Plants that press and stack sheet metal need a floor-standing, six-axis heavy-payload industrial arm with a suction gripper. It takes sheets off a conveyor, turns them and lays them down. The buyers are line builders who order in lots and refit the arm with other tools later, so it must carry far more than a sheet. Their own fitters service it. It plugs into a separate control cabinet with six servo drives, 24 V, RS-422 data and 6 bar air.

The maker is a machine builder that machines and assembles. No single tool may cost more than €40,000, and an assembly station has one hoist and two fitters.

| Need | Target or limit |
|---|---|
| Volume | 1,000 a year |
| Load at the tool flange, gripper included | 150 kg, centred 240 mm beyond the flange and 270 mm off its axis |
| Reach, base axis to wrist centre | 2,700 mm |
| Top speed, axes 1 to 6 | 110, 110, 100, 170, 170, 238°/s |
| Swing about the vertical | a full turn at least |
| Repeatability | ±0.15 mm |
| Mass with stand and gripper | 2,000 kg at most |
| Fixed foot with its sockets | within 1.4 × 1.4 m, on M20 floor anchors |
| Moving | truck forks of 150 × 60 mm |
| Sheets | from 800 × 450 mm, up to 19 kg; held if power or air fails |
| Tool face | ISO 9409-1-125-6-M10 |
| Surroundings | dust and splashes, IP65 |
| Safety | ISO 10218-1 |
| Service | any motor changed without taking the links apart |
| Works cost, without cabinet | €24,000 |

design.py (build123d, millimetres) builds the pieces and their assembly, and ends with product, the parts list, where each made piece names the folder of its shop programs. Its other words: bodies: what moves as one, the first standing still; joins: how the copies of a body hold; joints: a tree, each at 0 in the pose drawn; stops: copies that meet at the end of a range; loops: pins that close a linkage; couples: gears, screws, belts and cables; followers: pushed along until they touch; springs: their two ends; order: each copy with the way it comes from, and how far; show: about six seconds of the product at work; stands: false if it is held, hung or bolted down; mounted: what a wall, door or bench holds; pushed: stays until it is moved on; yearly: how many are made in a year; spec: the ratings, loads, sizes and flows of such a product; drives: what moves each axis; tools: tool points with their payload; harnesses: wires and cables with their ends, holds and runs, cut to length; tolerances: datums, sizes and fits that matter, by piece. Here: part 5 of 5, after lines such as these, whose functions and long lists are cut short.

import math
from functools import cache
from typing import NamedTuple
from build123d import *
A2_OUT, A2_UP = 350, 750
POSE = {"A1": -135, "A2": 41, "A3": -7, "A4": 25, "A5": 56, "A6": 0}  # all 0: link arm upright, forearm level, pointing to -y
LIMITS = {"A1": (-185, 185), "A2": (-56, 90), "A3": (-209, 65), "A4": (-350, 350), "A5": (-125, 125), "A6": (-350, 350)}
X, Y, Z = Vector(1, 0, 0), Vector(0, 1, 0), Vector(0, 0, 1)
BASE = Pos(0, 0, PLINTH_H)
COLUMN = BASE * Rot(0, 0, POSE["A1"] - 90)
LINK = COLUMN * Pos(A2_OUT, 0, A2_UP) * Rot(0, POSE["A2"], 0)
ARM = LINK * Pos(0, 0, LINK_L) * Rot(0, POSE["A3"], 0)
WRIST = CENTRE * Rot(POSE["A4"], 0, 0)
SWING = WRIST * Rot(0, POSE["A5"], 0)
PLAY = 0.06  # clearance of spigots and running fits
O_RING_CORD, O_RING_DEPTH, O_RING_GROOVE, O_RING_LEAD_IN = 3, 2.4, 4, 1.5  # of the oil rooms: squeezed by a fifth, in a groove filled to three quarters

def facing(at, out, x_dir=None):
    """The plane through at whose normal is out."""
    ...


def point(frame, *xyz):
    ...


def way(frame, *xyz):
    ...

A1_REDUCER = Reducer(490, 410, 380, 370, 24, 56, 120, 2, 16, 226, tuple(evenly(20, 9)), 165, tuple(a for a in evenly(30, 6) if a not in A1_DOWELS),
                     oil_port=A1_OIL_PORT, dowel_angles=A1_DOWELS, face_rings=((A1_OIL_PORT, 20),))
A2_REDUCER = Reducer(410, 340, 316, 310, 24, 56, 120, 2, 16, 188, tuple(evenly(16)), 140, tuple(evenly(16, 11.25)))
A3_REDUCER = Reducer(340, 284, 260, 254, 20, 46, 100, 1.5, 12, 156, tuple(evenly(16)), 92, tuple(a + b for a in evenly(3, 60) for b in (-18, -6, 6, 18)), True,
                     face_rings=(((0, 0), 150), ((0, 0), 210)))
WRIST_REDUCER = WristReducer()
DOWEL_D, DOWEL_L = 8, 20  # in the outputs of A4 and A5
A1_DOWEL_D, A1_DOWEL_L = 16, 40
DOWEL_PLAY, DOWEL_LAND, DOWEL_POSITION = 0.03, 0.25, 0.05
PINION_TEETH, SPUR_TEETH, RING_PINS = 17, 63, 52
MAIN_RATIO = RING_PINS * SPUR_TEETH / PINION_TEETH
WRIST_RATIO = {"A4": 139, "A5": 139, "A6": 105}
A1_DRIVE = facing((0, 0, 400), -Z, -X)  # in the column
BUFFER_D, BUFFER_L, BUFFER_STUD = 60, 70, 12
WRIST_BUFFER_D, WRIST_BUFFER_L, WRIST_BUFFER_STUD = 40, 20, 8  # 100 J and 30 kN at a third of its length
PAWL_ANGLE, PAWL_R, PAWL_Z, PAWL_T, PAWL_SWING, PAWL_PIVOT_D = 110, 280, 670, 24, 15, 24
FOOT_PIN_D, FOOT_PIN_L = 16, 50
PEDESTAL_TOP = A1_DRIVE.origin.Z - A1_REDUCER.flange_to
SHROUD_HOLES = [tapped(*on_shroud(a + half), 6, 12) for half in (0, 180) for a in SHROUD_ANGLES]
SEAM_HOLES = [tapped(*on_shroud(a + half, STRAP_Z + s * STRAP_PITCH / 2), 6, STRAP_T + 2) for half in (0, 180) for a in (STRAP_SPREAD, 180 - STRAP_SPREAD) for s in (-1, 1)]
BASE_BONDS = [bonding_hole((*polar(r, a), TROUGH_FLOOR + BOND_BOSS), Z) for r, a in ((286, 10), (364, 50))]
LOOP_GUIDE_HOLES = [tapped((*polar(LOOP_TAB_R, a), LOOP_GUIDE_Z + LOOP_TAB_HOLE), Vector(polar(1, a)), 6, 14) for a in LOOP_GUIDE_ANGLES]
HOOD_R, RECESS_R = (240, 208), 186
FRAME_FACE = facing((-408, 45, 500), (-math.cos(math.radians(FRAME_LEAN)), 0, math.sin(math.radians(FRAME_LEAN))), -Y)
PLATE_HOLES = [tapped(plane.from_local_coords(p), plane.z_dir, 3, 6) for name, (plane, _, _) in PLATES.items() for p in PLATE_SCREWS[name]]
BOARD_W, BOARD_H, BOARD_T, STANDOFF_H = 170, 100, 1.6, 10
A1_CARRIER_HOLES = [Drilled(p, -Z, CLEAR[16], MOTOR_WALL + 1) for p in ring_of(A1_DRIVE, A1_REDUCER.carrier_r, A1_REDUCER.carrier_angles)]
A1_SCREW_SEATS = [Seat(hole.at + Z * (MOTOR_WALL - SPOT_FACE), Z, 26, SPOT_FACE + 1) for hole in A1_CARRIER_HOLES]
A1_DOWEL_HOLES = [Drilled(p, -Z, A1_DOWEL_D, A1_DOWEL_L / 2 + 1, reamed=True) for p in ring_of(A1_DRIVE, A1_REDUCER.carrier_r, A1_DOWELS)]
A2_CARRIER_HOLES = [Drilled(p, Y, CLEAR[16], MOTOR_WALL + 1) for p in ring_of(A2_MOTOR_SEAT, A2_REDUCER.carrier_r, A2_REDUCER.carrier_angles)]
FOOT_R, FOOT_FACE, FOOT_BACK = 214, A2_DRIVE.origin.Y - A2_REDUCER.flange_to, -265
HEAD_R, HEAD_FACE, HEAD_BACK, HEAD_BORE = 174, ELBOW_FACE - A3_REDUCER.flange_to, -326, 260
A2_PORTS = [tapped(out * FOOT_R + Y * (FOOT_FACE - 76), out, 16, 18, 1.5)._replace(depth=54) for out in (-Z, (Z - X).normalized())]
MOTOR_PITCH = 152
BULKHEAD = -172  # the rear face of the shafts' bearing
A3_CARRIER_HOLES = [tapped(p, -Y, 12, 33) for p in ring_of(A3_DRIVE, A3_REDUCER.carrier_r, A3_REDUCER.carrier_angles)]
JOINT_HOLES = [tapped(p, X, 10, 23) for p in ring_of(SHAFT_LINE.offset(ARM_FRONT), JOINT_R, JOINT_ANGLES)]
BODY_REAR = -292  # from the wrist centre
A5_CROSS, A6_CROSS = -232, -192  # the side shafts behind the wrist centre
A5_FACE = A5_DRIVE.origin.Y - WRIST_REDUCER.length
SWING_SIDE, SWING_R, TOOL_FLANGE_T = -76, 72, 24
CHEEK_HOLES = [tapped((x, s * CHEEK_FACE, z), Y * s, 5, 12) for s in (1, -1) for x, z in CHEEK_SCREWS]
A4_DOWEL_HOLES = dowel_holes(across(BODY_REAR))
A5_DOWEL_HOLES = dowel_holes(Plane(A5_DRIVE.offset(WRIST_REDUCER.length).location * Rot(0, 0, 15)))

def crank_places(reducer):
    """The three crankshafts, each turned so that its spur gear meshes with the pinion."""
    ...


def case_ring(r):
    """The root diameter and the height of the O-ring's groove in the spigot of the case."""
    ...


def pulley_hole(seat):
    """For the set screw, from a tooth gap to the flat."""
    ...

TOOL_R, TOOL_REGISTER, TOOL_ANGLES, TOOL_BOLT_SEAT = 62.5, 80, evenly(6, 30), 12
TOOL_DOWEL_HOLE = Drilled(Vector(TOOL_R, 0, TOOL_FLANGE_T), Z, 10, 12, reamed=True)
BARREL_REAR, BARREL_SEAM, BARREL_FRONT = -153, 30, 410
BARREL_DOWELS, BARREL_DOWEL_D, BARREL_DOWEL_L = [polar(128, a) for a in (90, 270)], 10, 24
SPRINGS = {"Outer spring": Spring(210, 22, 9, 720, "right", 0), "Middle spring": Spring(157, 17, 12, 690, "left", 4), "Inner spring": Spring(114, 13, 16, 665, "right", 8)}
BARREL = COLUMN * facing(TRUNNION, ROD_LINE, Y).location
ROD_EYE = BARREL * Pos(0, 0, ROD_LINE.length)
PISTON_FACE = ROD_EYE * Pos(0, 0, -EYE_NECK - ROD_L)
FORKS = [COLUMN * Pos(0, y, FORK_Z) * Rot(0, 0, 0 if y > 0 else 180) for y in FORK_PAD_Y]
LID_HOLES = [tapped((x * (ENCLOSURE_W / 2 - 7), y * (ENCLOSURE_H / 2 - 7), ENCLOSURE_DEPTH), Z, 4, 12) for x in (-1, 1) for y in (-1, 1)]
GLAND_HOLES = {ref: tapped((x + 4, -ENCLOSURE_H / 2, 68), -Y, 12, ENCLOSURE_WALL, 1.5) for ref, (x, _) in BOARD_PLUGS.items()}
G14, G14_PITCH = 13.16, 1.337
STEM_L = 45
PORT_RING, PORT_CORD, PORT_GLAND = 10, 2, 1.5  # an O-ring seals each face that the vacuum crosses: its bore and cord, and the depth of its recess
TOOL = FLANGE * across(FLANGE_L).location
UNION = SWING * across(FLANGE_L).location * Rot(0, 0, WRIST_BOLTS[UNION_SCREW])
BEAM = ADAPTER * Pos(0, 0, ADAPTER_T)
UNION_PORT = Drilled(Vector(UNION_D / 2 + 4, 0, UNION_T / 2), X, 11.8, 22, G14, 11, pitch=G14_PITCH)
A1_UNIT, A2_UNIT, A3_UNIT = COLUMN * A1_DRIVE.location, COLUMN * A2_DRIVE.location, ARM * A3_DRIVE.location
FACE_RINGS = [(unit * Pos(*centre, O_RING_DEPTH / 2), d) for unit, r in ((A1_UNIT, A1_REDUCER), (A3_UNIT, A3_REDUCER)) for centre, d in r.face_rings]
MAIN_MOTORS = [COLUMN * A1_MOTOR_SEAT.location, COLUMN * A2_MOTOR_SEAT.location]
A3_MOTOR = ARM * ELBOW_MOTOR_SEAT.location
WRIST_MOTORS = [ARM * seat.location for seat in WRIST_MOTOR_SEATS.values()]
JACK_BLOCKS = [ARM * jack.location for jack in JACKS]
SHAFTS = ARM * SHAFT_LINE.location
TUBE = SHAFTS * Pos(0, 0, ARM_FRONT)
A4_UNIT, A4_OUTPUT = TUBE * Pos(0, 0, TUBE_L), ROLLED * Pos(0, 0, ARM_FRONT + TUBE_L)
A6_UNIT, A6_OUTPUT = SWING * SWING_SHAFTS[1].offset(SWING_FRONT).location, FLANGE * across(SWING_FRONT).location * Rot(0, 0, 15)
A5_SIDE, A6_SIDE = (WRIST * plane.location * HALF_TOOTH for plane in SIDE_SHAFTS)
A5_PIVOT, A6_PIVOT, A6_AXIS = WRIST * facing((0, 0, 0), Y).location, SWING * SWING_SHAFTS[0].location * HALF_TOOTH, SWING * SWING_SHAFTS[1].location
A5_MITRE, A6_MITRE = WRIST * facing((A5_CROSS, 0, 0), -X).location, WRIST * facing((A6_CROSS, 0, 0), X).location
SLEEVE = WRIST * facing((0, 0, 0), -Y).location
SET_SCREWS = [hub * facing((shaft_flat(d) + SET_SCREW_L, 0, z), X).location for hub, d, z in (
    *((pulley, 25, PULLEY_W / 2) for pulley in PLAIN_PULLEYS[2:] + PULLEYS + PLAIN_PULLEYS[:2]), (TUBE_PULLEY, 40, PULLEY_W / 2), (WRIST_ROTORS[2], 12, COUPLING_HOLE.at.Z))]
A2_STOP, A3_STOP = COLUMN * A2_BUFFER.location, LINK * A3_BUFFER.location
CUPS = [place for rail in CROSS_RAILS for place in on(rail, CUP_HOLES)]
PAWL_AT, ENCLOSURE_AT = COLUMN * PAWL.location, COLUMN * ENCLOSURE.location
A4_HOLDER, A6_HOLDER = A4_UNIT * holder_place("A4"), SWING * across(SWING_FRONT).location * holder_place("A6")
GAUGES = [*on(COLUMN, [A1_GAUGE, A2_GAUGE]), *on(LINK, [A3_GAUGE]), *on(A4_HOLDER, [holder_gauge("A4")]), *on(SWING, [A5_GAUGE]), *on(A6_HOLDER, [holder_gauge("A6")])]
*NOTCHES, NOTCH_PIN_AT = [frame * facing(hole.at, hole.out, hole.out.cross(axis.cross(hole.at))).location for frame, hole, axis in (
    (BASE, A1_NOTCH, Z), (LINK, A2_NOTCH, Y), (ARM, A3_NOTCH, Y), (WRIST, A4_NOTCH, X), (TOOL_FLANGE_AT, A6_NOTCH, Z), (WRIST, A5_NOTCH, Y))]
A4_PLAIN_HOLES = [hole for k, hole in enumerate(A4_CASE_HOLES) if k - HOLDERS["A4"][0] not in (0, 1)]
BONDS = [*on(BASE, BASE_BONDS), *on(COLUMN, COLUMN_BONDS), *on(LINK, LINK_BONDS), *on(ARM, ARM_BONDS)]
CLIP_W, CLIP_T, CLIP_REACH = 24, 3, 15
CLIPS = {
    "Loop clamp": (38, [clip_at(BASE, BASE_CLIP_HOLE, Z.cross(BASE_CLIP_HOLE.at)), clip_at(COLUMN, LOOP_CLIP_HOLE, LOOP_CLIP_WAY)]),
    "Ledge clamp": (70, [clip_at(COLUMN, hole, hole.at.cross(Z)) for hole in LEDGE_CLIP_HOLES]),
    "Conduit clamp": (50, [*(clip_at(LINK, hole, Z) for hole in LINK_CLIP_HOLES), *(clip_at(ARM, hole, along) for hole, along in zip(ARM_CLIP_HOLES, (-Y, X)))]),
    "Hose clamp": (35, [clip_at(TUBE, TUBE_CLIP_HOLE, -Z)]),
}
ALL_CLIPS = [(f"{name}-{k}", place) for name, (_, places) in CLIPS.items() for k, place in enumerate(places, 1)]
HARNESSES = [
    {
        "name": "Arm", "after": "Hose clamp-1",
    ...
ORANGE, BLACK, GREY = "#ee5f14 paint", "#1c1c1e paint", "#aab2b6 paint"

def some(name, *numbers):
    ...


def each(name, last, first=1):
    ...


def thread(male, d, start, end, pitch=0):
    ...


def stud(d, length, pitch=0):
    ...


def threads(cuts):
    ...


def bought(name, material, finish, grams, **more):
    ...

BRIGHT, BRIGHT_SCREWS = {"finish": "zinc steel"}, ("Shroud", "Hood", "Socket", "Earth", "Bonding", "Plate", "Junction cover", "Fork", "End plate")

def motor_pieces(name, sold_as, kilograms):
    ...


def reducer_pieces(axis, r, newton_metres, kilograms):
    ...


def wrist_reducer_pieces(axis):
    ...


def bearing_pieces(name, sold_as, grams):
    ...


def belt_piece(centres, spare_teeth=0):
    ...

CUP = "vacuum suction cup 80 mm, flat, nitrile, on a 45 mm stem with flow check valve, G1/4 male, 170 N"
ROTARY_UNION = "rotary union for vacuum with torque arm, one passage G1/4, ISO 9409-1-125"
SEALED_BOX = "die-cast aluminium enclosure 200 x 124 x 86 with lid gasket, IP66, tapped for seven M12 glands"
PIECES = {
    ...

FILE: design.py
    **motor_pieces("Wrist motor", "AC servo motor 400 V 2.8 kW, 8 N m, 7 A, 4200 rpm, with 24 V brake and resolver, slotted flange", 12),
    **reducer_pieces("A1", A1_REDUCER, 7000, 100), **reducer_pieces("A2", A2_REDUCER, 4900, 66), **reducer_pieces("A3", A3_REDUCER, 3700, 44),
    **wrist_reducer_pieces("A4"), **wrist_reducer_pieces("A5"), **wrist_reducer_pieces("A6"),
    **bearing_pieces("Tube bearing", "ball bearing 6908-2RS, 40 x 62 x 12", 110), **bearing_pieces("Gear bearing", "ball bearing 6305-2RS, 25 x 62 x 17", 230),
    **bearing_pieces("Nose bearing", "ball bearing 6001-2RS, 12 x 28 x 8", 22), **bearing_pieces("Pulley bearing", "ball bearing 6005-2RS, 25 x 47 x 12", 80),
    **bearing_pieces("Tail bearing", "ball bearing 6005-2RS, 25 x 47 x 12", 80), **bearing_pieces("Swing bearing", "thin section bearing 80 x 100 x 10, radial, 15 kN", 150),
    **bearing_pieces("Eye bearing", "sealed spherical roller bearing BS2-2208-2RS, 40 x 80 x 28, 90 kN", 570),
    **{name: bought(f"cushioned cable clamp {d} x {CLIP_W}, for M8", "steel and rubber", "zinc steel", round(1.2 * d)) for name, (d, _) in CLIPS.items()},
    "Motor belt": belt_piece(MOTOR_PITCH), "A5 belt": belt_piece(-A5_CROSS, 1), "A6 belt": belt_piece(-A6_CROSS, 1),
    "Pulley": bought("timing pulley HTD 8M, 22 teeth, 20 mm belt, bore 25 with flat", "steel", "blackened steel", 340, threads=threads([pulley_hole(25)])),
    "Plain pulley": bought("timing pulley HTD 8M, 22 teeth, 20 mm belt, no flanges, bore 25 with flat", "steel", "blackened steel", 320, threads=threads([pulley_hole(25)])),
    "Tube pulley": bought("timing pulley HTD 8M, 22 teeth, 20 mm belt, bore 40 with flat", "steel", "blackened steel", 190, threads=threads([pulley_hole(40)])),
    "Tension roller": bought("toothed idler HTD 8M, 22 teeth, 20 mm belt, with sealed bearings on an eccentric hexagon post, for M6", "steel", "zinc steel", 380),
    "Mitre gear": bought("hardened mitre gear, module 3, 18 teeth, ground hub 40, bore 25 with flat and 26 recess", "steel", "steel", 180),
    "Small-bore mitre gear": bought("hardened mitre gear, module 3, 18 teeth, bore 12 with flat", "steel", "steel", 230),
    "Tube steady bearing": bought("ball bearing 61705-2RS, 25 x 32 x 4, greased for life, 12000 rpm", "bearing steel", "ground steel", 7),
    "Shaft steady bearing": bought("ball bearing 61701-2RS, 12 x 18 x 4, greased for life, 13000 rpm", "bearing steel", "ground steel", 3),
    "Rod bush": bought("wrapped PTFE-lined bush 40 x 44 x 40", "steel, bronze and PTFE", "bronze", 80),
    "Trunnion bush": bought("wrapped PTFE-lined bush 40 x 44 x 30", "steel, bronze and PTFE", "bronze", 60),
    "Circlip": bought("bore circlip DIN 472 62 x 2, groove 65 x 2.15", "spring steel", "blackened steel", 12, flexible=True),
    "Pinion seal": bought("rotary shaft seal 40 x 62 x 7, type A, nbr", "rubber", "black rubber", 27),
    "Hub seal": bought("rotary shaft seal 40 x 58 x 7, type A, fkm", "rubber", "black rubber", 22),
    "A6 shaft seal": bought("rotary shaft seal 12 x 26 x 7, type A, fkm", "rubber", "black rubber", 5),
    "Rod wiper": bought("metal-cased rod wiper 40 x 50 x 7, nbr", "rubber", "black rubber", 12),
    "Shim": bought("shim ring DIN 988 50 x 62 x 1", "spring steel", "steel", 8),
    "Eye spacer": bought("ground spacer ring 40 x 50 x 6", "steel", "ground steel", 33),
    "Eye circlip": bought("bore circlip DIN 472 80 x 2.5, groove 83.5 x 2.65", "spring steel", "blackened steel", 22, flexible=True),
    "Plug washer": bought("flat sealing ring DIN 7603 16 x 20 x 1.5, copper, for M16", "copper", "copper", 1.5),
    "Stop pivot": bought("shoulder screw ISO 7379 24 x 25, M20, class 12.9", "steel", "blackened steel", 270, threads=stud(20, 27)),
    "Board enclosure": bought(SEALED_BOX, "aluminium", GREY, 820, threads=threads([*LID_HOLES, *GLAND_HOLES.values()])), "Enclosure lid": bought(SEALED_BOX, "aluminium", GREY, 260),
    "Cable gland": bought("EMC cable gland M12x1.5, brass, IP68, for 3 to 6.5 mm", "brass", "nickel", 14, threads=stud(12, 5, 1.5)),
    "Elbow cover O-ring": {"bought": "ORING 255x3"}, "Port O-ring": {"bought": f"ORING {PORT_RING}x{PORT_CORD}"},
    **{f"A{k} case O-ring": {"bought": f"ORING {math.floor(case_ring(r)[0])}x{O_RING_CORD}"} for k, r in enumerate((A1_REDUCER, A2_REDUCER, A3_REDUCER), 1)},
    **{f"{name} O-ring": {"bought": f"ORING {d}x{O_RING_CORD}"} for name, (_, d) in zip(("Filler", "Inner carrier", "Outer carrier"), FACE_RINGS)},
    "Column dowel": bought(f"diamond locating pin {A1_DOWEL_D} x {A1_DOWEL_L}, straight, shank p6, hardened and ground", "steel", "ground steel", 52),
    "Carrier dowel": bought(f"diamond locating pin {DOWEL_D} x {DOWEL_L}, straight, shank p6, hardened and ground", "steel", "ground steel", 6.5),
    "Barrel dowel": {"bought": f"ISO2338 {BARREL_DOWEL_D}x{BARREL_DOWEL_L}"},
    "Barrel diamond pin": bought(f"diamond locating pin {BARREL_DOWEL_D} x {BARREL_DOWEL_L}, straight, shank p6, hardened and ground", "steel", "ground steel", 12),
    "Cable grommet": bought("sleeve grommet for a 56 mm hole, 50 long", "rubber", "black rubber", 25),
    "Conduit grommet": bought("flanged sleeve grommet for an 80 mm hole, 24 long", "rubber", "#a4a8aa plastic", 25),
    "Thread plug": bought("slotted blanking plug M16", "PA6", "white plastic", 4, threads=stud(16, 8)),
    "Port plug": bought("slotted blanking plug M20x1.5", "PA6", "#c0281e plastic", 6, threads=stud(20, 8, 1.5)),
    "Base bolt": {"bought": "ISO4017 M24x70", **BRIGHT}, "Base washer": {"bought": "ISO7089 M24", **BRIGHT}, "Earth nut": {"bought": "ISO4032 M8"},
    "Piston nut": bought("all-metal lock nut ISO 7042 M24, class 10", "steel", "zinc steel", 115, threads=[thread(False, 24, (0, 0, 0), (0, 0, 24))]),
    "Base dowel": {"bought": f"ISO2338 {FOOT_PIN_D}x{FOOT_PIN_L}"}, "Rail plug": {"bought": "ISO4026 M10x10"},
    "Base diamond pin": bought(f"diamond locating pin {FOOT_PIN_D} x {FOOT_PIN_L}, straight, head {FOOT_PIN_D - PLAY}, shank p6, hardened and ground", "steel", "ground steel", 65),
    "Tool dowel": bought("diamond locating pin 10 x 50, straight, shank p6, hardened and ground", "steel", "ground steel", 24),
    "Standoff": bought("hexagon standoff M3 x 10, male and female", "brass", "nickel", 2, threads=[*stud(3, 10), thread(False, 3, (0, 0, STANDOFF_H), (0, 0, 3))]),
    "Oil plug": bought("magnetic screw plug DIN 908 M16x1.5", "steel", "zinc steel", 22, threads=stud(16, 12, 1.5)),
    "Taper plug": bought("magnetic taper screw plug DIN 906 M16x1.5", "steel", "zinc steel", 12, threads=stud(16, 10, 1.5)),
    "Core plug": bought("blanking plug for a 50 mm hole", "rubber", "black rubber", 9),
    "Buffer": bought("crash buffer 60 x 70, folding steel tube in polyurethane, 95 kN over 48 mm, 4.5 kJ, with M12 stud", "rubber", "black rubber", 480, threads=stud(BUFFER_STUD, 12)),
    "Elbow buffer": bought("polyurethane stop buffer 63 x 50, 95 Shore A, between steel plates, with M12 stud", "rubber", "black rubber", 320, threads=stud(BUFFER_STUD, 12)),
    "Wrist buffer": bought("polyurethane stop buffer 40 x 20, 95 Shore A, between steel plates, with M8 stud", "rubber", "black rubber", 80, threads=stud(WRIST_BUFFER_STUD, 12)),
    "Gauge cartridge": bought("mastering gauge cartridge M12x1 with cap", "steel", "steel", 70, threads=stud(12, 12, 1)),
    "Gauge notch": bought("hardened and ground mastering notch for an 8 H7 hole", "steel", "ground steel", 3),
    "Notch pin": bought("hardened and ground mastering notch pin with collar, for an 8 H7 hole", "steel", "ground steel", 10),
    "Motor cable socket": bought("heavy-duty bulkhead housing size 24 B with six crimp modules, 36 ways, 690 V 40 A", "aluminium", "#9a9da0 paint", 320),
    "Data socket": bought("M23 signal receptacle, 17 pins, M20x1.5", "brass", "nickel", 70, threads=stud(20, 12, 1.5)),
    "Air inlet": bought("bulkhead push-in fitting for 8 mm hose, M20x1.5", "brass", "nickel", 60, threads=stud(20, 12, 1.5)),
    "Hose fitting": bought("push-in fitting G1/4 for 12 mm hose", "brass", "nickel", 30, threads=stud(G14, 9, G14_PITCH)),
    "Union rotor": bought(ROTARY_UNION, "aluminium", "aluminium", 1580), "Union ring": bought(ROTARY_UNION, "aluminium", "black anodised", 680, threads=threads([UNION_PORT])),
    "Valve unit": bought("valve manifold 24 V 4 W with vacuum ejector, non-return valve and vacuum sensor", "aluminium", "aluminium", 1400),
    "Cup stem": bought(CUP, "brass", "nickel", 80, threads=stud(G14, 9, G14_PITCH)),
    "Suction cup": bought(CUP, "nitrile rubber", "black rubber", 14, flexible=True),
}


def motor_parts(name, k):
    """What stands still in the k-th motor of that name."""
    return [f"{name}{part}-{k}" for part in ("", " stator", " brake", " resolver")] + some(f"{name} socket", 2 * k - 1, 2 * k)


def case_parts(axis):
    return [f"{axis} reducer case-1", *each(f"{axis} main bearing", 2), f"{axis} output seal-1"]


def bonding(*numbers):
    return some("Bonding screw", *numbers) + some("Bonding washer", *numbers)


INNER, OUTER = "Gear bearing inner ring", "Gear bearing outer ring"
BODIES = {
    "base": ["Base-1"],
    "column": [
        "Column-1", "A1 reducer carrier-1", "A2 reducer carrier-1", *each("A1 carrier screw", len(A1_CARRIER_HOLES)), *each("A2 carrier screw", len(A2_CARRIER_HOLES)),
        *motor_parts("Main motor", 1), *motor_parts("Main motor", 2), *each("Main motor screw", 8), *each("Pinion seal", 2), "Resolver board-1", *each("Standoff", 6), *each("Board screw", 6),
        "Junction gasket-1", "Junction cover-1", *each("Junction cover screw", 4), *each("Fork bracket", 2), *each("Fork pocket", 2), *each("Fork screw", 4),
        *each("Buffer", 4), "Stop pivot-1", *each("Stop washer", 2), "Trunnion pin-1", "Trunnion spacer-1", "Spacer screw-1", "Pivot pin-1", *each("Gauge cartridge", 2),
        "Board enclosure-1", "Enclosure lid-1", *each("Lid screw", 4), *each("Cable gland", 7), *each("Thread plug", 4), "Conduit grommet-1", "Rating plate-1", "Cable plate-1", *each("Plate screw", 6),
        "Taper plug-2", "Loop clamp-2", *each("Ledge clamp", 3), *each("Clamp screw", 5, 2), *each("Column dowel", 2), "Filler O-ring-1", *bonding(3, 4)],
    "link arm": [
        "Link arm-1", *case_parts("A2"), *case_parts("A3"), *each("A2 case screw", 16), *each("A3 case screw", 16), *each("Core plug", 3), "Elbow cover-1", "Elbow cover O-ring-1",
        *each("Elbow cover screw", 8), "A3 stop block-1", *each("A3 stop screw", 4), *each("Elbow buffer", 2), "Crank pin-1", "Crank pin screw-1", *each("Oil plug", 3), *each("Plug washer", 3),
        "Eye bearing inner ring-1", "Eye spacer-1", "Gauge cartridge-3", "Gauge notch-2", *each("Conduit clamp", 2), *some("Clamp screw", 6, 7),
        "A2 case O-ring-1", "A3 case O-ring-1", *some("Taper plug", 7, 8), *bonding(5, 6)],
    "forearm": [
        "Forearm-1", "A3 reducer carrier-1", *each("A3 carrier screw", len(A3_CARRIER_HOLES)), "Pinion seal-3", *motor_parts("Elbow motor", 1), *each("Main motor screw", 12, 9),
        *(part for k in (1, 2, 3) for part in motor_parts("Wrist motor", k)), *each("Wrist motor screw", 12), "Tube bearing outer ring-1", *each("Motor belt", 2),
        "Wrist tube-1", *each("Wrist tube screw", 16), "A4 reducer case-1", *each("A4 case screw", 10), "A4 gauge holder-1", *each("Holder screw", 2), "Gauge cartridge-4", "Gauge notch-3",
        "Valve plate-1", *each("Valve plate screw", 2), "Valve unit-1", *each("Valve screw", 2), *some("Conduit clamp", 3, 4), "Hose clamp-1", *each("Clamp screw", 10, 8),
        "Inner carrier O-ring-1", "Outer carrier O-ring-1", "Tail bearing plate-1", "Tail bearing outer ring-1", *each("Motor washer", 12),
        *each("Jack block", 2), *each("Jack block screw", 4), *each("Jack screw", 2), *each("Jack nut", 2), *bonding(7)],
    "wrist": [
        "Wrist body-1", "A4 reducer carrier-1", *each("A4 carrier screw", 12), "A5 reducer case-1", *each("A5 case screw", 12), *each("Wrist cover", 2), *each("Wrist cover screw", len(CHEEK_HOLES)),
        *each(OUTER, 5), *each("Circlip", 2), "Nose bearing outer ring-1", "Pivot sleeve-1", *each("Sleeve screw", 6), "Pulley bearing outer ring-1", "Swing bearing inner ring-1",
        "A5 belt-1", "A6 belt-1", *each("Tension roller", 2), *each("Roller screw", 2), *each("Wrist gasket", 2), *some("Taper plug", 3, 4),
        *each("Hub seal", 3), *each("Shim", 3), *each("Carrier dowel", 2), "Gauge notch-4", "Notch pin-1"],
    "swing": [
        "Swing housing-1", "A5 reducer carrier-1", *each("A5 carrier screw", 10), "A6 reducer case-1", *each("A6 case screw", 9), *some(OUTER, 6, 7), *some("Circlip", 3, 4),
        "Swing bearing outer ring-1", *some("Gauge cartridge", 5, 6), "Union ring-1", "Torque arm screw-1", "Hose fitting-1", "A6 gauge holder-1", *some("Holder screw", 3, 4),
        *some("Hub seal", 4, 5), *some("Shim", 4, 5), *some("Carrier dowel", 3, 4), *some("Taper plug", 5, 6), *each("Wrist buffer", 2)],
    "flange": [
        "Tool flange-1", "A6 reducer carrier-1", *each("Tool flange screw", 12), "Gripper adapter-1", "Tool dowel-1", *each("Adapter screw", 6), "Gripper beam-1", *each("Gripper rail", 3),
        *each("Rail screw", 10), *each("Rail plug", 8), *each("Cup stem", 6), *each("Suction cup", 6), "Union rotor-1", *each("Port O-ring", 5), "Gauge notch-5"],
    "A1 stop": ["A1 trailing stop-1"],
    "barrel": [
        "Spring barrel-1", "Trunnion housing-1", "Barrel end plate-1", "Barrel front plate-1", "Rod guide-1", *each("End plate screw", 4), *each("Front plate screw", 4),
        *each("Rod bush", 2), "Rod wiper-1", "Spring seat-1", *each("Trunnion bush", 2), *each("Guide screw", 6), *each("Barrel dowel", 2), *each("Barrel diamond pin", 2)],
    "rod": ["Pull rod-1", "Spring piston-1", "Piston nut-1", "Rod eye-1", "Eye bearing outer ring-1", "Eye circlip-1"],
    **{f"{axis} crank {k}": [f"{axis} crankshaft-{k}"] for axis in ("A1", "A2", "A3") for k in (1, 2, 3)},
    "A1 rotor": ["Main motor rotor-1", "Main pinion-1"],
    "A2 rotor": ["Main motor rotor-2", "Main pinion-2"],
    "A3 rotor": ["Elbow motor rotor-1", "Elbow pinion-1"],
    "A4 rotor": ["Wrist motor rotor-1", "Motor stub-1", "Plain pulley-3", "Set screw-1"],
    "A4 shaft": ["A4 drive tube-1", "Tube pulley-1", "Set screw-8", "Tube bearing inner ring-1", "A4 reducer input-1", "Tube steady bearing-1"],
    "A5 rotor": ["Wrist motor rotor-2", "Motor stub-2", "Plain pulley-4", "Set screw-2"],
    "A5 shaft": ["A5 drive tube-1", "Pulley-1", "Set screw-3", "Mitre gear-1", f"{INNER}-1", *each("Shaft steady bearing", 3), "A6 shaft seal-1", "Tail bearing inner ring-1"],
    "A5 side shaft": ["Side shaft-1", "Pulley-2", "Set screw-4", "Mitre gear-2", *some(INNER, 2, 3)],
    "A5 input": ["A5 input shaft-1", "Plain pulley-1", "Set screw-6", "A5 reducer input-1"],
    "A6 shaft": ["A6 drive shaft-1", "Coupling sleeve-1", "Set screw-9", "Small-bore mitre gear-1", "Nose bearing inner ring-1", "Wrist motor rotor-3"],
    "A6 side shaft": ["Side shaft-2", "Pulley-3", "Set screw-5", "Mitre gear-3", *some(INNER, 4, 5)],
    "A6 pivot shaft": ["Pivot shaft-1", "Plain pulley-2", "Set screw-7", "Mitre gear-4", f"{INNER}-6", "Pulley bearing inner ring-1"],
    "A6 input": ["A6 input shaft-1", "Mitre gear-5", f"{INNER}-7", "A6 reducer input-1"],
}
# Retaining compound keeps these in place along their axis; a spline or flat carries the torque
BONDED = [
    *(BODIES[f"{axis} rotor"][:2] for axis in ("A1", "A2", "A3", "A4", "A5")),
    ("A4 drive tube-1", "A4 reducer input-1"), ("A5 input shaft-1", "A5 reducer input-1"), ("A4 drive tube-1", "Tube steady bearing-1"),
    *(("A5 drive tube-1", part) for part in [*each("Shaft steady bearing", 3), "Pulley-1", "Tail bearing inner ring-1"]),
    ("A6 drive shaft-1", "Coupling sleeve-1"), ("Nose bearing outer ring-1", "Wrist body-1"), ("Swing bearing inner ring-1", "Pivot sleeve-1"),
    *zip(each("Gauge notch", 5), ("Base-1", "Link arm-1", "Forearm-1", "Wrist body-1", "Tool flange-1")), ("Notch pin-1", "Wrist body-1"),
]
HUBS = {
    "Motor stub-1": ["Plain pulley-3"], "Motor stub-2": ["Plain pulley-4"],
    "A4 drive tube-1": ["Tube pulley-1", "Tube bearing inner ring-1"],
    "A5 drive tube-1": ["Mitre gear-1", f"{INNER}-1"],
    "A6 drive shaft-1": ["Small-bore mitre gear-1", "Nose bearing inner ring-1"],
    "Side shaft-1": ["Pulley-2", "Mitre gear-2", *some(INNER, 2, 3)], "Side shaft-2": ["Pulley-3", "Mitre gear-3", *some(INNER, 4, 5)],
    "A5 input shaft-1": ["Plain pulley-1"],
    "Pivot shaft-1": ["Plain pulley-2", "Mitre gear-4", f"{INNER}-6", "Pulley bearing inner ring-1"],
    "A6 input shaft-1": ["Mitre gear-5", f"{INNER}-7", "A6 reducer input-1"],
}
# Gears, pins, bushes and seals hold by their interference. Ball bearings, pulleys, dowels and the hubs of the A6 train
# are transition fits that a puller takes off, and are kept by shoulders, circlips, set screws or their shaft
PRESSED = [
    *((shaft_copy, hub) for shaft_copy, hubs in HUBS.items() for hub in hubs),
    *((f"Pinion seal-{k}", f"A{k} reducer carrier-1") for k in (1, 2, 3)),
    *((ring, "Wrist body-1") for ring in [*each(OUTER, 5), *each("Hub seal", 3), *each("Carrier dowel", 2)]),
    *((ring, "Swing housing-1") for ring in [*some(OUTER, 6, 7), "Swing bearing outer ring-1", *some("Hub seal", 4, 5), *some("Carrier dowel", 3, 4)]),
    ("Pulley bearing outer ring-1", "Pivot sleeve-1"), ("Tube bearing outer ring-1", "Forearm-1"),
    ("Tail bearing plate-1", "Forearm-1"),
    ("Cable grommet-1", "Base-1"), ("Conduit grommet-1", "Column-1"), ("Core plug-4", "Connector plate-1"), ("A6 shaft seal-1", "Mitre gear-1"),
    *((pin, "A1 reducer carrier-1") for pin in each("Column dowel", 2)), *((pin, "Spring barrel-1") for pin in [*each("Barrel dowel", 2), *each("Barrel diamond pin", 2)]),
    *((plug, "Link arm-1") for plug in each("Core plug", 3)), *((pin, "Plinth plate-1") for pin in ("Base dowel-1", "Base diamond pin-1")), ("Tool dowel-1", "Tool flange-1"),
    *((part, "Rod guide-1") for part in [*each("Rod bush", 2), "Rod wiper-1"]), *((bush, "Trunnion housing-1") for bush in each("Trunnion bush", 2)),
    ("Trunnion pin-1", "Column-1"), ("Pivot pin-1", "Column-1"), ("Crank pin-1", "Link arm-1"), ("Eye bearing inner ring-1", "Crank pin-1"), ("Eye bearing outer ring-1", "Rod eye-1"),
]
# MAG fillet welds
WELDED = [
    *((beam, "Plinth plate-1") for beam in each("Plinth beam", 4)), *((f"Plinth beam-{k}", f"Plinth beam-{k % 4 + 1}") for k in (1, 2, 3, 4)),
    *((f"Anchor tab-{k}", f"Plinth beam-{(k + 1) // 2}") for k in range(1, 9)),
    *((f"Fork pocket-{k}", f"Fork bracket-{k}") for k in (1, 2)),
]


def hinge(name, on_body, moves, frame, axis=(0, 0, 1)):
    joint = {"name": name, "type": "hinge", "on": on_body, "moves": moves, "at": point(frame), "axis": way(frame, *axis)}
    return {**joint, "range": [limit - POSE[name] for limit in LIMITS[name]]} if name in LIMITS else joint


def spindle(body, on_body, frame, z=0):
    return hinge(body, on_body, body, frame * Pos(0, 0, z))


MAIN_AXES = [("A1", "column", A1_UNIT, A1_REDUCER, MAIN_MOTORS[0], 1), ("A2", "column", A2_UNIT, A2_REDUCER, MAIN_MOTORS[1], -1), ("A3", "forearm", A3_UNIT, A3_REDUCER, A3_MOTOR, 1)]
# A1, A2, A3 and A5 have buffers behind the controller's limits
JOINTS = [
    hinge("A1", "base", "column", COLUMN * Pos(0, 0, PEDESTAL_TOP)),
    hinge("A2", "column", "link arm", LINK * Pos(0, FOOT_FACE, 0), Y),
    hinge("A3", "link arm", "forearm", ARM * Pos(0, HEAD_FACE, 0), Y),
    hinge("A4", "forearm", "wrist", A4_UNIT * Pos(0, 0, 38)),
    hinge("A5", "wrist", "swing", WRIST, Y),
    hinge("A6", "swing", "flange", A6_UNIT * Pos(0, 0, 38)),
    {**hinge("A1 stop", "column", "A1 stop", PAWL_AT * Pos(0, 0, PAWL_T / 2)), "range": [-PAWL_SWING, PAWL_SWING]},
    hinge("barrel", "column", "barrel", BARREL, X),
    {"name": "rod", "type": "slide", "on": "barrel", "moves": "rod", "at": point(BARREL, 0, 0, BARREL_FRONT - 30), "axis": way(BARREL, *Z)},
    *(spindle(f"{axis} crank {k}", body, unit * place, 60) for axis, body, unit, reducer, _, _ in MAIN_AXES for k, place in enumerate(crank_places(reducer), 1)),
    *(spindle(f"{axis} rotor", body, motor) for axis, body, _, _, motor, _ in MAIN_AXES),
    spindle("A4 shaft", "forearm", SHAFTS, BULKHEAD), spindle("A4 rotor", "forearm", WRIST_MOTORS[0]),
    spindle("A5 input", "wrist", A5_PIVOT, 80), spindle("A5 side shaft", "wrist", A5_SIDE, 60), spindle("A5 shaft", "wrist", A5_MITRE, 50), spindle("A5 rotor", "forearm", WRIST_MOTORS[1]),
    spindle("A6 input", "swing", A6_AXIS, 50), spindle("A6 pivot shaft", "swing", A6_PIVOT, 50), spindle("A6 side shaft", "wrist", A6_SIDE, 60), spindle("A6 shaft", "wrist", A6_MITRE, 45),
]


def geared(follows, drive, ratio, wheel, pinion, **more):
    return {"follows": follows, "drive": drive, "ratio": ratio, "between": [wheel, pinion], **more}


def belted(follows, drive, wheel, pinion, belt):
    return {"follows": follows, "drive": drive, "between": [wheel, pinion], "belt": belt}


COUPLES = [
    *(geared(f"{axis} crank 1", axis, sense * RING_PINS, f"{axis} crankshaft-1", f"{axis} reducer carrier-1" if sense > 0 else f"{axis} main bearing-2", unit=True) for axis, *_, sense in MAIN_AXES),
    *(geared(f"{axis} rotor", f"{axis} crank 1", -SPUR_TEETH / PINION_TEETH, BODIES[f"{axis} rotor"][1], f"{axis} crankshaft-1") for axis, *_ in MAIN_AXES),
    *(geared(f"{axis} crank {k}", f"{axis} rotor", -PINION_TEETH / SPUR_TEETH, f"{axis} crankshaft-{k}", BODIES[f"{axis} rotor"][1]) for axis, *_ in MAIN_AXES for k in (2, 3)),
    *(geared(body, axis, -WRIST_RATIO[axis], f"{axis} reducer input-1", f"{axis} reducer carrier-1", unit=True) for axis, body in (("A4", "A4 shaft"), ("A5", "A5 input"), ("A6", "A6 input"))),
    belted("A4 rotor", "A4 shaft", "Plain pulley-3", "Tube pulley-1", "Motor belt-1"),
    belted("A5 side shaft", "A5 input", "Pulley-2", "Plain pulley-1", "A5 belt-1"),
    geared("A5 shaft", "A5 side shaft", -1, "Mitre gear-1", "Mitre gear-2"),
    belted("A5 rotor", "A5 shaft", "Plain pulley-4", "Pulley-1", "Motor belt-2"),
    geared("A6 pivot shaft", "A6 input", -1, "Mitre gear-4", "Mitre gear-5"),
    belted("A6 side shaft", "A6 pivot shaft", "Pulley-3", "Plain pulley-2", "A6 belt-1"),
    geared("A6 shaft", "A6 side shaft", -1, "Small-bore mitre gear-1", "Mitre gear-3"),
]


def drive(axis, motor, k, newton_metres, ratio, speed, **more):
    """Torque at the joint: the motor's, times the ratio, at 80% efficiency; the peak is 2.5 times that."""
    rated = round(0.8 * newton_metres * ratio, -1)
    return {"joint": axis, "by": [f"{motor} stator-{k}", f"{motor} rotor-{k}"], "rated": rated, "peak": 2.5 * rated, "speed": speed, "brake": True, **more}

# The counterbalance takes up to 5,800 N m off A2. With the rated load 240 mm beyond the flange, 3,500 N m are left at most, of the 4,010 that the drive gives without end
DRIVES = [
    drive("A1", "Main motor", 1, 26, MAIN_RATIO, 110), drive("A2", "Main motor", 2, 26, MAIN_RATIO, 110), drive("A3", "Elbow motor", 1, 23, MAIN_RATIO, 100),
    drive("A4", "Wrist motor", 1, 8, WRIST_RATIO["A4"], 170),
    drive("A5", "Wrist motor", 2, 8, WRIST_RATIO["A5"], 170, **{"with": "A4"}),
    drive("A6", "Wrist motor", 3, 8, WRIST_RATIO["A6"], 238, **{"with": "A4"}),  # it turns with A5 too
]


def put(names, frame=None, toward=Z, travel=80):
    """A step of the order: these copies come from that direction of the frame."""
    step = {"put": [names] if isinstance(names, str) else names}
    return {**step, "from": way(frame, *toward), "travel": travel} if frame is not None else step


def round_about(name, frame, holes, travel):
    """The screws of a flange round a limb: each is brought in from its own side."""
    middle = sum((hole.at for hole in holes), Vector()) / len(holes)
    return [{"put": [f"{name}-{k}"], "path": [way(frame, *hole.out * travel), way(frame, *(hole.at - middle))]} for k, hole in enumerate(holes, 1)]


def group(name, *steps):
    return {"group": name, "steps": list(steps)}


def bearing(name, k=1):
    return [f"{name} inner ring-{k}", f"{name} outer ring-{k}"]


def whole_reducer(axis):
    if axis in WRIST_RATIO:
        return [f"{axis} reducer {part}-1" for part in ("case", "carrier", "input")]
    return [*case_parts(axis), f"{axis} reducer carrier-1", *each(f"{axis} crankshaft", 3)]


def sealed_reducer(axis, unit):
    """A main reducer goes into its seat with a greased O-ring on its spigot."""
    return [group(f"{axis} reducer", put(whole_reducer(axis)), put(f"{axis} case O-ring-1", unit)), put(f"@{axis} reducer", unit, -Z, 120)]


def motor_steps(axis, name, k, frame, fitted, fixings, travel, *more):
    """A motor gets what its shaft carries on the bench, and is then screwed on."""
    bench = group(f"{axis} motor", put([*motor_parts(name, k), f"{name} rotor-{k}"]), *(put(part, frame) for part in fitted), *more)
    return [bench, put(f"@{axis} motor", frame, -Z, travel), *(put(copies, frame, -Z, 300) for copies in fixings)]


def wrist_motor_fixings(k):
    return [each(name, 4 * k, 4 * k - 3) for name in ("Motor washer", "Wrist motor screw")]


def jack(k):
    block = JACK_BLOCKS[k - 1]
    return [group(f"jack {k}", put(f"Jack block-{k}"), put(f"Jack screw-{k}", block, -Y, 30), put(f"Jack nut-{k}", block, Y, 30)), put(f"@jack {k}", block), put(some("Jack block screw", 2 * k - 1, 2 * k), block)]


def carrier_screws():
    """Those under the hood come in from the empty middle of the well, and an angle nutrunner tightens them in 145 mm of headroom."""
    hooded = [f"A1 carrier screw-{k}" for k, seat in enumerate(A1_SCREW_SEATS, 1) if seat.at.X > A2_OUT - HOOD_R[0]]
    free = [screw for screw in each("A1 carrier screw", len(A1_SCREW_SEATS)) if screw not in hooded]
    return [{"put": hooded, "path": [way(COLUMN, 0, 0, 65), way(COLUMN, -120, 0, 0), way(COLUMN, 0, 0, 600)]}, put(free, BASE, Z, 650)]


def sealed_gear(k, frame, toward):
    """The k-th mitre gear goes on behind its shim, with its seal on its hub; sealant closes the gap at its flat."""
    return [group(f"gear {k}", put(f"Mitre gear-{k}"), put(f"Hub seal-{k}", frame, -toward), put(f"Shim-{k}", frame, -toward)), put(f"@gear {k}", frame, toward)]


def geared_shaft(name, shaft_copy, k, gear, frame, *more):
    """A shaft with its k-th gear bearing and its mitre gear, pressed on from the gear's end."""
    return [group(name, put(shaft_copy), put(bearing("Gear bearing", k), frame, -Z), *sealed_gear(gear, frame, -Z), *more), put(f"@{name}", frame, Z, 220)]


def set_screw(k):
    return put(f"Set screw-{k}", SET_SCREWS[k - 1], Z, 30)


def shroud_screws(numbers):
    return [put(f"Shroud screw-{k}", BASE, (SHROUD_HOLES + SEAM_HOLES)[k - 1].out, 20) for k in numbers]


def gauge(k):
    return put(f"Gauge cartridge-{k}", GAUGES[k - 1], Z, 40)


def notch(k):
    return put(f"Gauge notch-{k}", NOTCHES[k - 1], Z, 20)


def laid(belt):
    # An endless belt is hooked over its flanged pulley while it is slack; the plain one slides into it
    return {"put": [belt], "in_place": "wound"}


WRIST_STEPS = [
    put("Wrist body-1"), notch(4), put("Notch pin-1", WRIST, -Y), put(each("Carrier dowel", 2), WRIST, -X),
    group("A6 shaft", put("A6 drive shaft-1"), put("Small-bore mitre gear-1", A6_MITRE), put(bearing("Nose bearing"), A6_MITRE)), put("@A6 shaft", WRIST, -X, 200),
    group("A5 shaft", put("A5 drive tube-1"), put("Shaft steady bearing-1", SHAFTS, -Z, 400), put("Shaft steady bearing-2", SHAFTS, Z, 400), put("Shaft steady bearing-3", SHAFTS),
          put(bearing("Gear bearing"), SHAFTS), *sealed_gear(1, SHAFTS, Z), put("A6 shaft seal-1", SHAFTS)),
    put("@A5 shaft", WRIST, -X, 1200),
    *geared_shaft("A5 side shaft", "Side shaft-1", 2, 2, A5_SIDE, put(bearing("Gear bearing", 3), A5_SIDE)), put("Circlip-1", A5_SIDE),
    *geared_shaft("A6 side shaft", "Side shaft-2", 4, 3, A6_SIDE, put(bearing("Gear bearing", 5), A6_SIDE)), put("Circlip-2", A6_SIDE),
    put(whole_reducer("A4"), WRIST, -X, 1150), put(each("A4 carrier screw", 12), WRIST, -X, 100),
    group("A4 shaft", put("A4 drive tube-1"), put("Tube steady bearing-1", SHAFTS, -Z, 200)), put("@A4 shaft", WRIST, -X, 1150),
    group("swing", put("Swing housing-1"), gauge(5), put(some("Carrier dowel", 3, 4), SWING, Y), put(["Taper plug-5", "Wrist buffer-1"], SWING), put(["Taper plug-6", "Wrist buffer-2"], SWING, -Z),
          *geared_shaft("A6 input", "A6 input shaft-1", 7, 5, A6_AXIS), put("Circlip-4", A6_AXIS, Z, 150),
          put(whole_reducer("A6"), A6_AXIS), put(each("A6 case screw", 9), A6_AXIS), put("A6 gauge holder-1", A6_AXIS), put(some("Holder screw", 3, 4), A6_AXIS), put(bearing("Swing bearing"), SLEEVE)),
    put("@swing", SWING, X, 300),
    put(whole_reducer("A5"), WRIST, Y, 120), put(each("A5 case screw", 12), WRIST, Y), put(each("A5 carrier screw", 10), WRIST, Y, 120),
    group("A5 input", put("A5 input shaft-1"), put("Plain pulley-1", WRIST, Y), set_screw(6)), put("@A5 input", WRIST, Y, 100),
    *geared_shaft("pivot shaft", "Pivot shaft-1", 6, 4, A6_PIVOT), put("Circlip-3", A6_PIVOT, Z, 100),
    put(bearing("Pulley bearing"), SLEEVE), put("Pivot sleeve-1", SLEEVE, Z, 100), put(each("Sleeve screw", 6), SLEEVE),
    put("Pulley-2", WRIST, Y), put(["Pulley-3", "Plain pulley-2"], WRIST, -Y), *(set_screw(k) for k in (4, 5, 7)), laid("A5 belt-1"), laid("A6 belt-1"),
    put("Tension roller-1", WRIST, Y), put("Roller screw-1", WRIST, Y), put("Tension roller-2", WRIST, -Y), put("Roller screw-2", WRIST, -Y),
    put("Wrist gasket-1", WRIST, Y), put("Wrist gasket-2", WRIST, -Y),
    put("Wrist cover-1", WRIST, Y), put(each("Wrist cover screw", 10), WRIST, Y), put("Wrist cover-2", WRIST, -Y), put(each("Wrist cover screw", 20, 11), WRIST, -Y),
    put("Taper plug-4", WRIST, -Z), put("Taper plug-3", WRIST),
    group("tool flange", put("Tool flange-1"), notch(5)), put("@tool flange", TOOL), put(each("Tool flange screw", 12), TOOL), gauge(6),
    # A quarter turn of A4 brings the screws behind the cheeks under a straight driver
    put("Wrist tube-1", SHAFTS, -Z, 1100), *round_about("A4 case screw", TUBE, A4_PLAIN_HOLES, 37),
    put("A4 gauge holder-1", A4_HOLDER, X), put(each("Holder screw", 2), A4_HOLDER), gauge(4),
    put(bearing("Tube bearing"), ARM, -X, 170), put("Tube pulley-1", ARM, -X, 150), set_screw(8), put("Pulley-1", ARM, -X, 150), set_screw(3),
    put(bearing("Tail bearing"), ARM, -X, 120), put("Coupling sleeve-1", ARM, -X), set_screw(9),
]
BALANCER_STEPS = [
    put("Spring barrel-1"), put(["Barrel dowel-1", "Barrel diamond pin-1"], BARREL, -Z), put(["Barrel dowel-2", "Barrel diamond pin-2"], BARREL),
    group("front plate", put("Barrel front plate-1"), put("Rod guide-1", BARREL, -Z), put(each("Guide screw", 6), BARREL),
          put("Rod bush-1", BARREL, -Z), put("Rod bush-2", BARREL), put("Rod wiper-1", BARREL), put("Spring seat-1", BARREL, -Z, 240)),
    put("@front plate", BARREL, Z, 240), put(each("Front plate screw", 4), BARREL),
    group("rod", put("Rod eye-1"), put(bearing("Eye bearing"), BARREL, X), put("Eye circlip-1", BARREL, X), put("Pull rod-1", BARREL, -Z)), put("@rod", BARREL, Z, 650),
    # A press holds the piston down on the springs until the nut is on
    *(put(f"{name}-1", BARREL, -Z, 600) for name in SPRINGS), put("Spring piston-1", BARREL, -Z), put("Piston nut-1", BARREL, -Z),
    put("Trunnion housing-1", BARREL, -Z, 200), put("Trunnion bush-1", BARREL, X), put("Trunnion bush-2", BARREL, -X),
    put("Barrel end plate-1", BARREL, -Z), put(each("End plate screw", 4), BARREL, -Z, 240),
]
# Plugs and stems go in with thread sealant
GRIPPER_STEPS = [
    put("Gripper beam-1"), put(each("Port O-ring", 5, 3), BEAM), put(each("Gripper rail", 3), BEAM), put(each("Rail screw", 10, 5), BEAM), put("Rail plug-1", BEAM, X), put("Rail plug-2", BEAM, -X),
    put(some("Rail plug", 3, 5, 7), BEAM, Y), put(some("Rail plug", 4, 6, 8), BEAM, -Y), *(put([f"Cup stem-{k}", f"Suction cup-{k}"], BEAM) for k in range(1, 7)),
]
CLAMP_STEPS = [step for k, (clip, place) in enumerate(ALL_CLIPS, 1) for step in (put(clip, place, Z, 40 if k > 1 else 150), put(f"Clamp screw-{k}", place, Z, 40 if k > 1 else 150))]
BONDING_STEPS = [put(f"Bonding {part}-{k}", place, Z, 20 if k > len(BASE_BONDS) else 150) for k, place in enumerate(BONDS, 1) for part in ("washer", "screw")]
ORDER = [
    group("plinth", put("Plinth beam-1"), put("Plinth beam-2", BASE, X), put("Plinth beam-3", BASE, Y), put("Plinth beam-4", BASE, -X), put(each("Anchor tab", 8), BASE, -Z), put("Plinth plate-1", BASE)),
    put("@plinth"), put(["Base dowel-1", "Base diamond pin-1"], BASE),
    group("base", put("Base-1"), notch(1), put("Taper plug-1", BASE, -Y, 260), put("Cable grommet-1", BASE, Y, 120),
          put("Loop guide-1", BASE, Z, 120), *(put(f"Loop guide screw-{k}", BASE, hole.out) for k, hole in enumerate(LOOP_GUIDE_HOLES, 1))),
    put("@base", BASE), put(each("Base washer", 8), BASE), put(each("Base bolt", 8), BASE, Z, 120), *CLAMP_STEPS[:2], *BONDING_STEPS[:4],
    *sealed_reducer("A1", A1_UNIT), put(each("A1 case screw", 20), BASE, Z, 100), put(["Pinion seal-1", "Filler O-ring-1", *each("Column dowel", 2)], BASE),
    group("column", put("Column-1"), put("Buffer-3", PAWL_AT, -X, 20), put("Buffer-4", PAWL_AT, X, 20), gauge(1), gauge(2),
          put("Stop washer-1", PAWL_AT), put("A1 trailing stop-1", BASE, Z, 500), group("stop pivot", put("Stop pivot-1"), put("Stop washer-2", PAWL_AT, -Z)), put("@stop pivot", PAWL_AT),
          put([*each("Thread plug", 4), "Conduit grommet-1", "Cable plate-1"], COLUMN, Y, 30), put(each("Plate screw", 6, 5), COLUMN, Y, 30),
          *(put(copies, COLUMN, PLATE_HOLES[0].out, 30) for copies in ("Rating plate-1", each("Plate screw", 4)))),
    put("@column", BASE, Z, 120), put("Taper plug-2", BASE, Z, 600), *carrier_screws(),
    *motor_steps("A1", "Main motor", 1, MAIN_MOTORS[0], ["Main pinion-1"], [each("Main motor screw", 4)], 750),
    group("link arm", put("Link arm-1"), put("Core plug-1", LINK, Y), put(some("Core plug", 2, 3), LINK, -Y), put("Plug washer-1", LINK, -Y), put("Oil plug-1", LINK, -Y), notch(2), gauge(3),
          *(put(f"Taper plug-{k}", LINK, port.out) for k, port in enumerate(A2_PORTS, 7)),
          *sealed_reducer("A2", A2_UNIT), put(each("A2 case screw", 16), LINK, Y, 100), put("Pinion seal-2", LINK, Y),
          *sealed_reducer("A3", A3_UNIT), put(each("A3 case screw", 16), LINK, Y), put(["Pinion seal-3", "Inner carrier O-ring-1", "Outer carrier O-ring-1"], LINK, Y),
          put("A3 stop block-1", LINK, Y), put(each("A3 stop screw", 4), LINK, Y), put("Elbow buffer-1", LINK, X, 20), put("Elbow buffer-2", LINK, -X, 20)),
    put("@link arm", COLUMN, -Y, 150), put(each("A2 carrier screw", 16), COLUMN, Y, 400),
    *motor_steps("A2", "Main motor", 2, MAIN_MOTORS[1], ["Main pinion-2"], [each("Main motor screw", 8, 5)], 550),
    put("Buffer-1", A2_STOP, X, 20), put("Buffer-2", A2_STOP, -X, 20),
    group("forearm", put("Forearm-1"), notch(3)), put("@forearm", ARM, Y), put(each("A3 carrier screw", len(A3_CARRIER_HOLES)), ARM, -Y, 240),
    *motor_steps("A3", "Elbow motor", 1, A3_MOTOR, ["Elbow pinion-1"], [each("Main motor screw", 12, 9)], 400),
    group("elbow cover", put("Elbow cover-1"), put("Elbow cover O-ring-1", LINK, Y), put(some("Plug washer", 2, 3), LINK, -Y), put(some("Oil plug", 2, 3), LINK, -Y)),
    put("@elbow cover", LINK, -Y), put(each("Elbow cover screw", 8), LINK, -Y),
    group("wrist", *WRIST_STEPS), put("@wrist", ARM, X, 700), *round_about("Wrist tube screw", ARM, JOINT_HOLES, 45),
    # The outer motors go in at the inner ends of their slots, with 6 mm of slack in the belts, and their jack screws push them outward before the A6 motor goes in
    laid("Motor belt-1"), laid("Motor belt-2"), put("Tail bearing plate-1", ARM, -X, 120), *jack(1), *jack(2),
    *motor_steps("A4", "Wrist motor", 1, WRIST_MOTORS[0], ["Motor stub-1", "Plain pulley-3"], wrist_motor_fixings(1), 120, set_screw(1)),
    *motor_steps("A5", "Wrist motor", 2, WRIST_MOTORS[1], ["Motor stub-2", "Plain pulley-4"], wrist_motor_fixings(2), 120, set_screw(2)),
    put([*motor_parts("Wrist motor", 3), "Wrist motor rotor-3"], WRIST_MOTORS[2], -Z, 300), *(put(copies, WRIST_MOTORS[2], -Z, 300) for copies in wrist_motor_fixings(3)),
    put(["Trunnion pin-1", "Eye spacer-1"], COLUMN, -Y), group("counterbalance", *BALANCER_STEPS),
    # A split spacer on the rod holds it drawn out until its pin is in
    {"put": ["@counterbalance"], "path": [way(COLUMN, 0, -29, 0), way(COLUMN, -60, 0, 500)]},
    put("Trunnion spacer-1", BARREL, Y, 200), put("Pivot pin-1", COLUMN, -Y, 120), put("Spacer screw-1", COLUMN, Z, 200),
    put("Crank pin-1", COLUMN, -Y, 220), put("Crank pin screw-1", COLUMN, -Y, 220),
    *(step for k, fork in enumerate(FORKS, 1) for step in (
        group(f"fork pocket {k}", put(f"Fork pocket-{k}"), put(f"Fork bracket-{k}", fork, -Z)), put(f"@fork pocket {k}", fork, Y), put(some("Fork screw", 2 * k - 1, 2 * k), fork, Y, 220))),
    group("enclosure", put("Board enclosure-1"), put(each("Cable gland", 7), COLUMN, -Z)), put("@enclosure", COLUMN, -X, 200),
    put(each("Standoff", 6), COLUMN, -X, 150), put("Resolver board-1", COLUMN, -X, 150), put(each("Board screw", 6), COLUMN, -X, 150),
    group("connector plate", put("Connector plate-1"), put("Earth screw-1", BASE, -Y, 200), put("Earth nut-1", BASE, Y), put("Earth nut-2", BASE, Y)),
    group("rear shroud", put("Shroud-1"), put("Seam strap-1", BASE, -X, 20), put("Seam strap-2", BASE, X, 20), *shroud_screws(range(7, 11))),
    put("@rear shroud", BASE, Y, 500), put("@connector plate", BASE), put(each("Connector plate screw", 2), BASE),
    put("Motor cable socket-1", BASE, Y), put(each("Socket screw", 4), BASE, Y), put(["Data socket-1", "Air inlet-1", *each("Port plug", 3), "Core plug-4"], BASE, Y),
    put("Valve plate-1", ARM, Y), put(each("Valve plate screw", 2), ARM, Y), put("Valve unit-1", ARM, Y), put(each("Valve screw", 2), ARM, Y),
    put("Tool dowel-1", TOOL), put(["Union rotor-1", "Union ring-1"], TOOL, Z, 130), {"put": ["Torque arm screw-1"], "path": [way(UNION, 0, 0, 42), way(UNION, 0, 120, 0)]}, put("Hose fitting-1", UNION, X),
    put("Port O-ring-1", TOOL), put("Gripper adapter-1", TOOL), put(each("Adapter screw", 6), TOOL), put("Port O-ring-2", TOOL),
    group("gripper", *GRIPPER_STEPS), put("@gripper", TOOL), put(each("Rail screw", 4), TOOL),
    *BONDING_STEPS[4:], *CLAMP_STEPS[2:], put("Enclosure lid-1", COLUMN, -X), put(each("Lid screw", 4), COLUMN, -X),
    put("Junction gasket-1", COLUMN, FRAME_FACE.z_dir), put("Junction cover-1", COLUMN, FRAME_FACE.z_dir), put(each("Junction cover screw", 4), COLUMN, FRAME_FACE.z_dir),
    put("Shroud-2", BASE, -Y, 500), *shroud_screws([*range(1, 7), *range(11, 15)]),
    put("Connector hood-1", BASE, Y, 320), put(some("Hood screw", 1, 2), BASE, X, 20), put(some("Hood screw", 3, 4), BASE, -X, 20),
]


def dowel_fits(holes):
    return [{"at": hole.at - hole.out * hole.depth / 2, "size": "H7", "position": DOWEL_POSITION} for hole in holes]


def dowelled(face, seat_d, holes):
    """The drawing's demands on a carrier's seat: its floor and its register are the datums of the dowels' holes."""
    return {"general": "ISO 2768-mK", "datums": [face.from_local_coords((seat_d / 2 - 2, 0)), face.from_local_coords((seat_d / 2, 0, 1))], "features": dowel_fits(holes)}


TOLERANCES = {
    "Column": dowelled(A1_DRIVE, A1_REDUCER.carrier, A1_DOWEL_HOLES),
    "Wrist body": dowelled(facing(X * BODY_REAR, -X), WRIST_REDUCER.carrier, A4_DOWEL_HOLES),
    "Swing housing": dowelled(facing(Y * A5_FACE, Y), WRIST_REDUCER.carrier, A5_DOWEL_HOLES),
    "Tool flange": {"general": "ISO 2768-mK", "datums": [(TOOL_R + 12, 0, TOOL_FLANGE_T), (TOOL_REGISTER / 2, 0, TOOL_FLANGE_T - 4)], "features": dowel_fits([TOOL_DOWEL_HOLE])},
}

product = {
    "name": "Six-axis industrial robot, 150 kg",
    "yearly": 1000,
    "pieces": PIECES,
    "bodies": BODIES,
    "joins": [[a, b, kind] for kind, pairs in (("press", PRESSED), ("glue", BONDED), ("weld", WELDED)) for a, b in pairs],
    "joints": JOINTS,
    "loops": [{"between": ["rod", "link arm"], "at": point(ROD_EYE), "axis": way(ROD_EYE, *X)}],
    "couples": COUPLES,
    "followers": [{"joint": "A1 stop", "between": ["A1 trailing stop-1", "Base-1"], "pushed": True}],
    "stops": [{"joint": "A1 stop", "at": s * PAWL_SWING, "between": ["A1 trailing stop-1", buffer]} for s, buffer in ((1, "Buffer-3"), (-1, "Buffer-4"))],
    "springs": [{"copy": f"{name}-1", "from": ["rod", point(PISTON_FACE, 0, 0, spring.step)], "to": ["barrel", point(BARREL, 0, 0, BARREL_FRONT - spring.step)]} for name, spring in SPRINGS.items()],
    "drives": DRIVES,
    "harnesses": HARNESSES,
    # The flange's rating; the six cups hold sheets of 19 kg five times over, and twice over against sliding at the full speed of A1
    "tools": [{"on": "Tool flange-1", "at": point(TOOL), "payload_kg": 150}],
    "order": ORDER,
    "tolerances": TOLERANCES,
    "show": [
        {"move": {"A2": -35, "A3": 5, "A4": -25, "A5": 30}, "seconds": 1},
        {"move": {"A1": 190, "A3": -25, "A4": 65, "A5": -40, "A6": 90}, "seconds": 2},
        {"move": {"A2": 8, "A3": -4, "A4": -25, "A5": -4, "A6": 180}, "seconds": 1.2},
        {"move": {"A2": -25, "A3": 0, "A5": 25}, "seconds": 0.8},
        {"move": {"A1": 0, "A2": 0, "A3": 0, "A4": 0, "A5": 0, "A6": 0}, "seconds": 2},
    ],
    "stands": False,
    "mounted": each("Anchor tab", 8),
    # 1,245 kg of robot, 340 kg of plinth and 10 kg of gripper and valves
    "spec": {
        "grams": 1595000,
        "mates": [["Tool flange-1", "PCD 125"]],
        # The air is drawn from the cups to the hose, at 0.6 bar below the room's
        "flows": [{"of": "air", "bar": 0.6, "in": point(CUPS[0], 0, 0, STEM_L - 4), "out": point(UNION, *(UNION_PORT.at + X * 20)), "bore": 5}],
    },
}
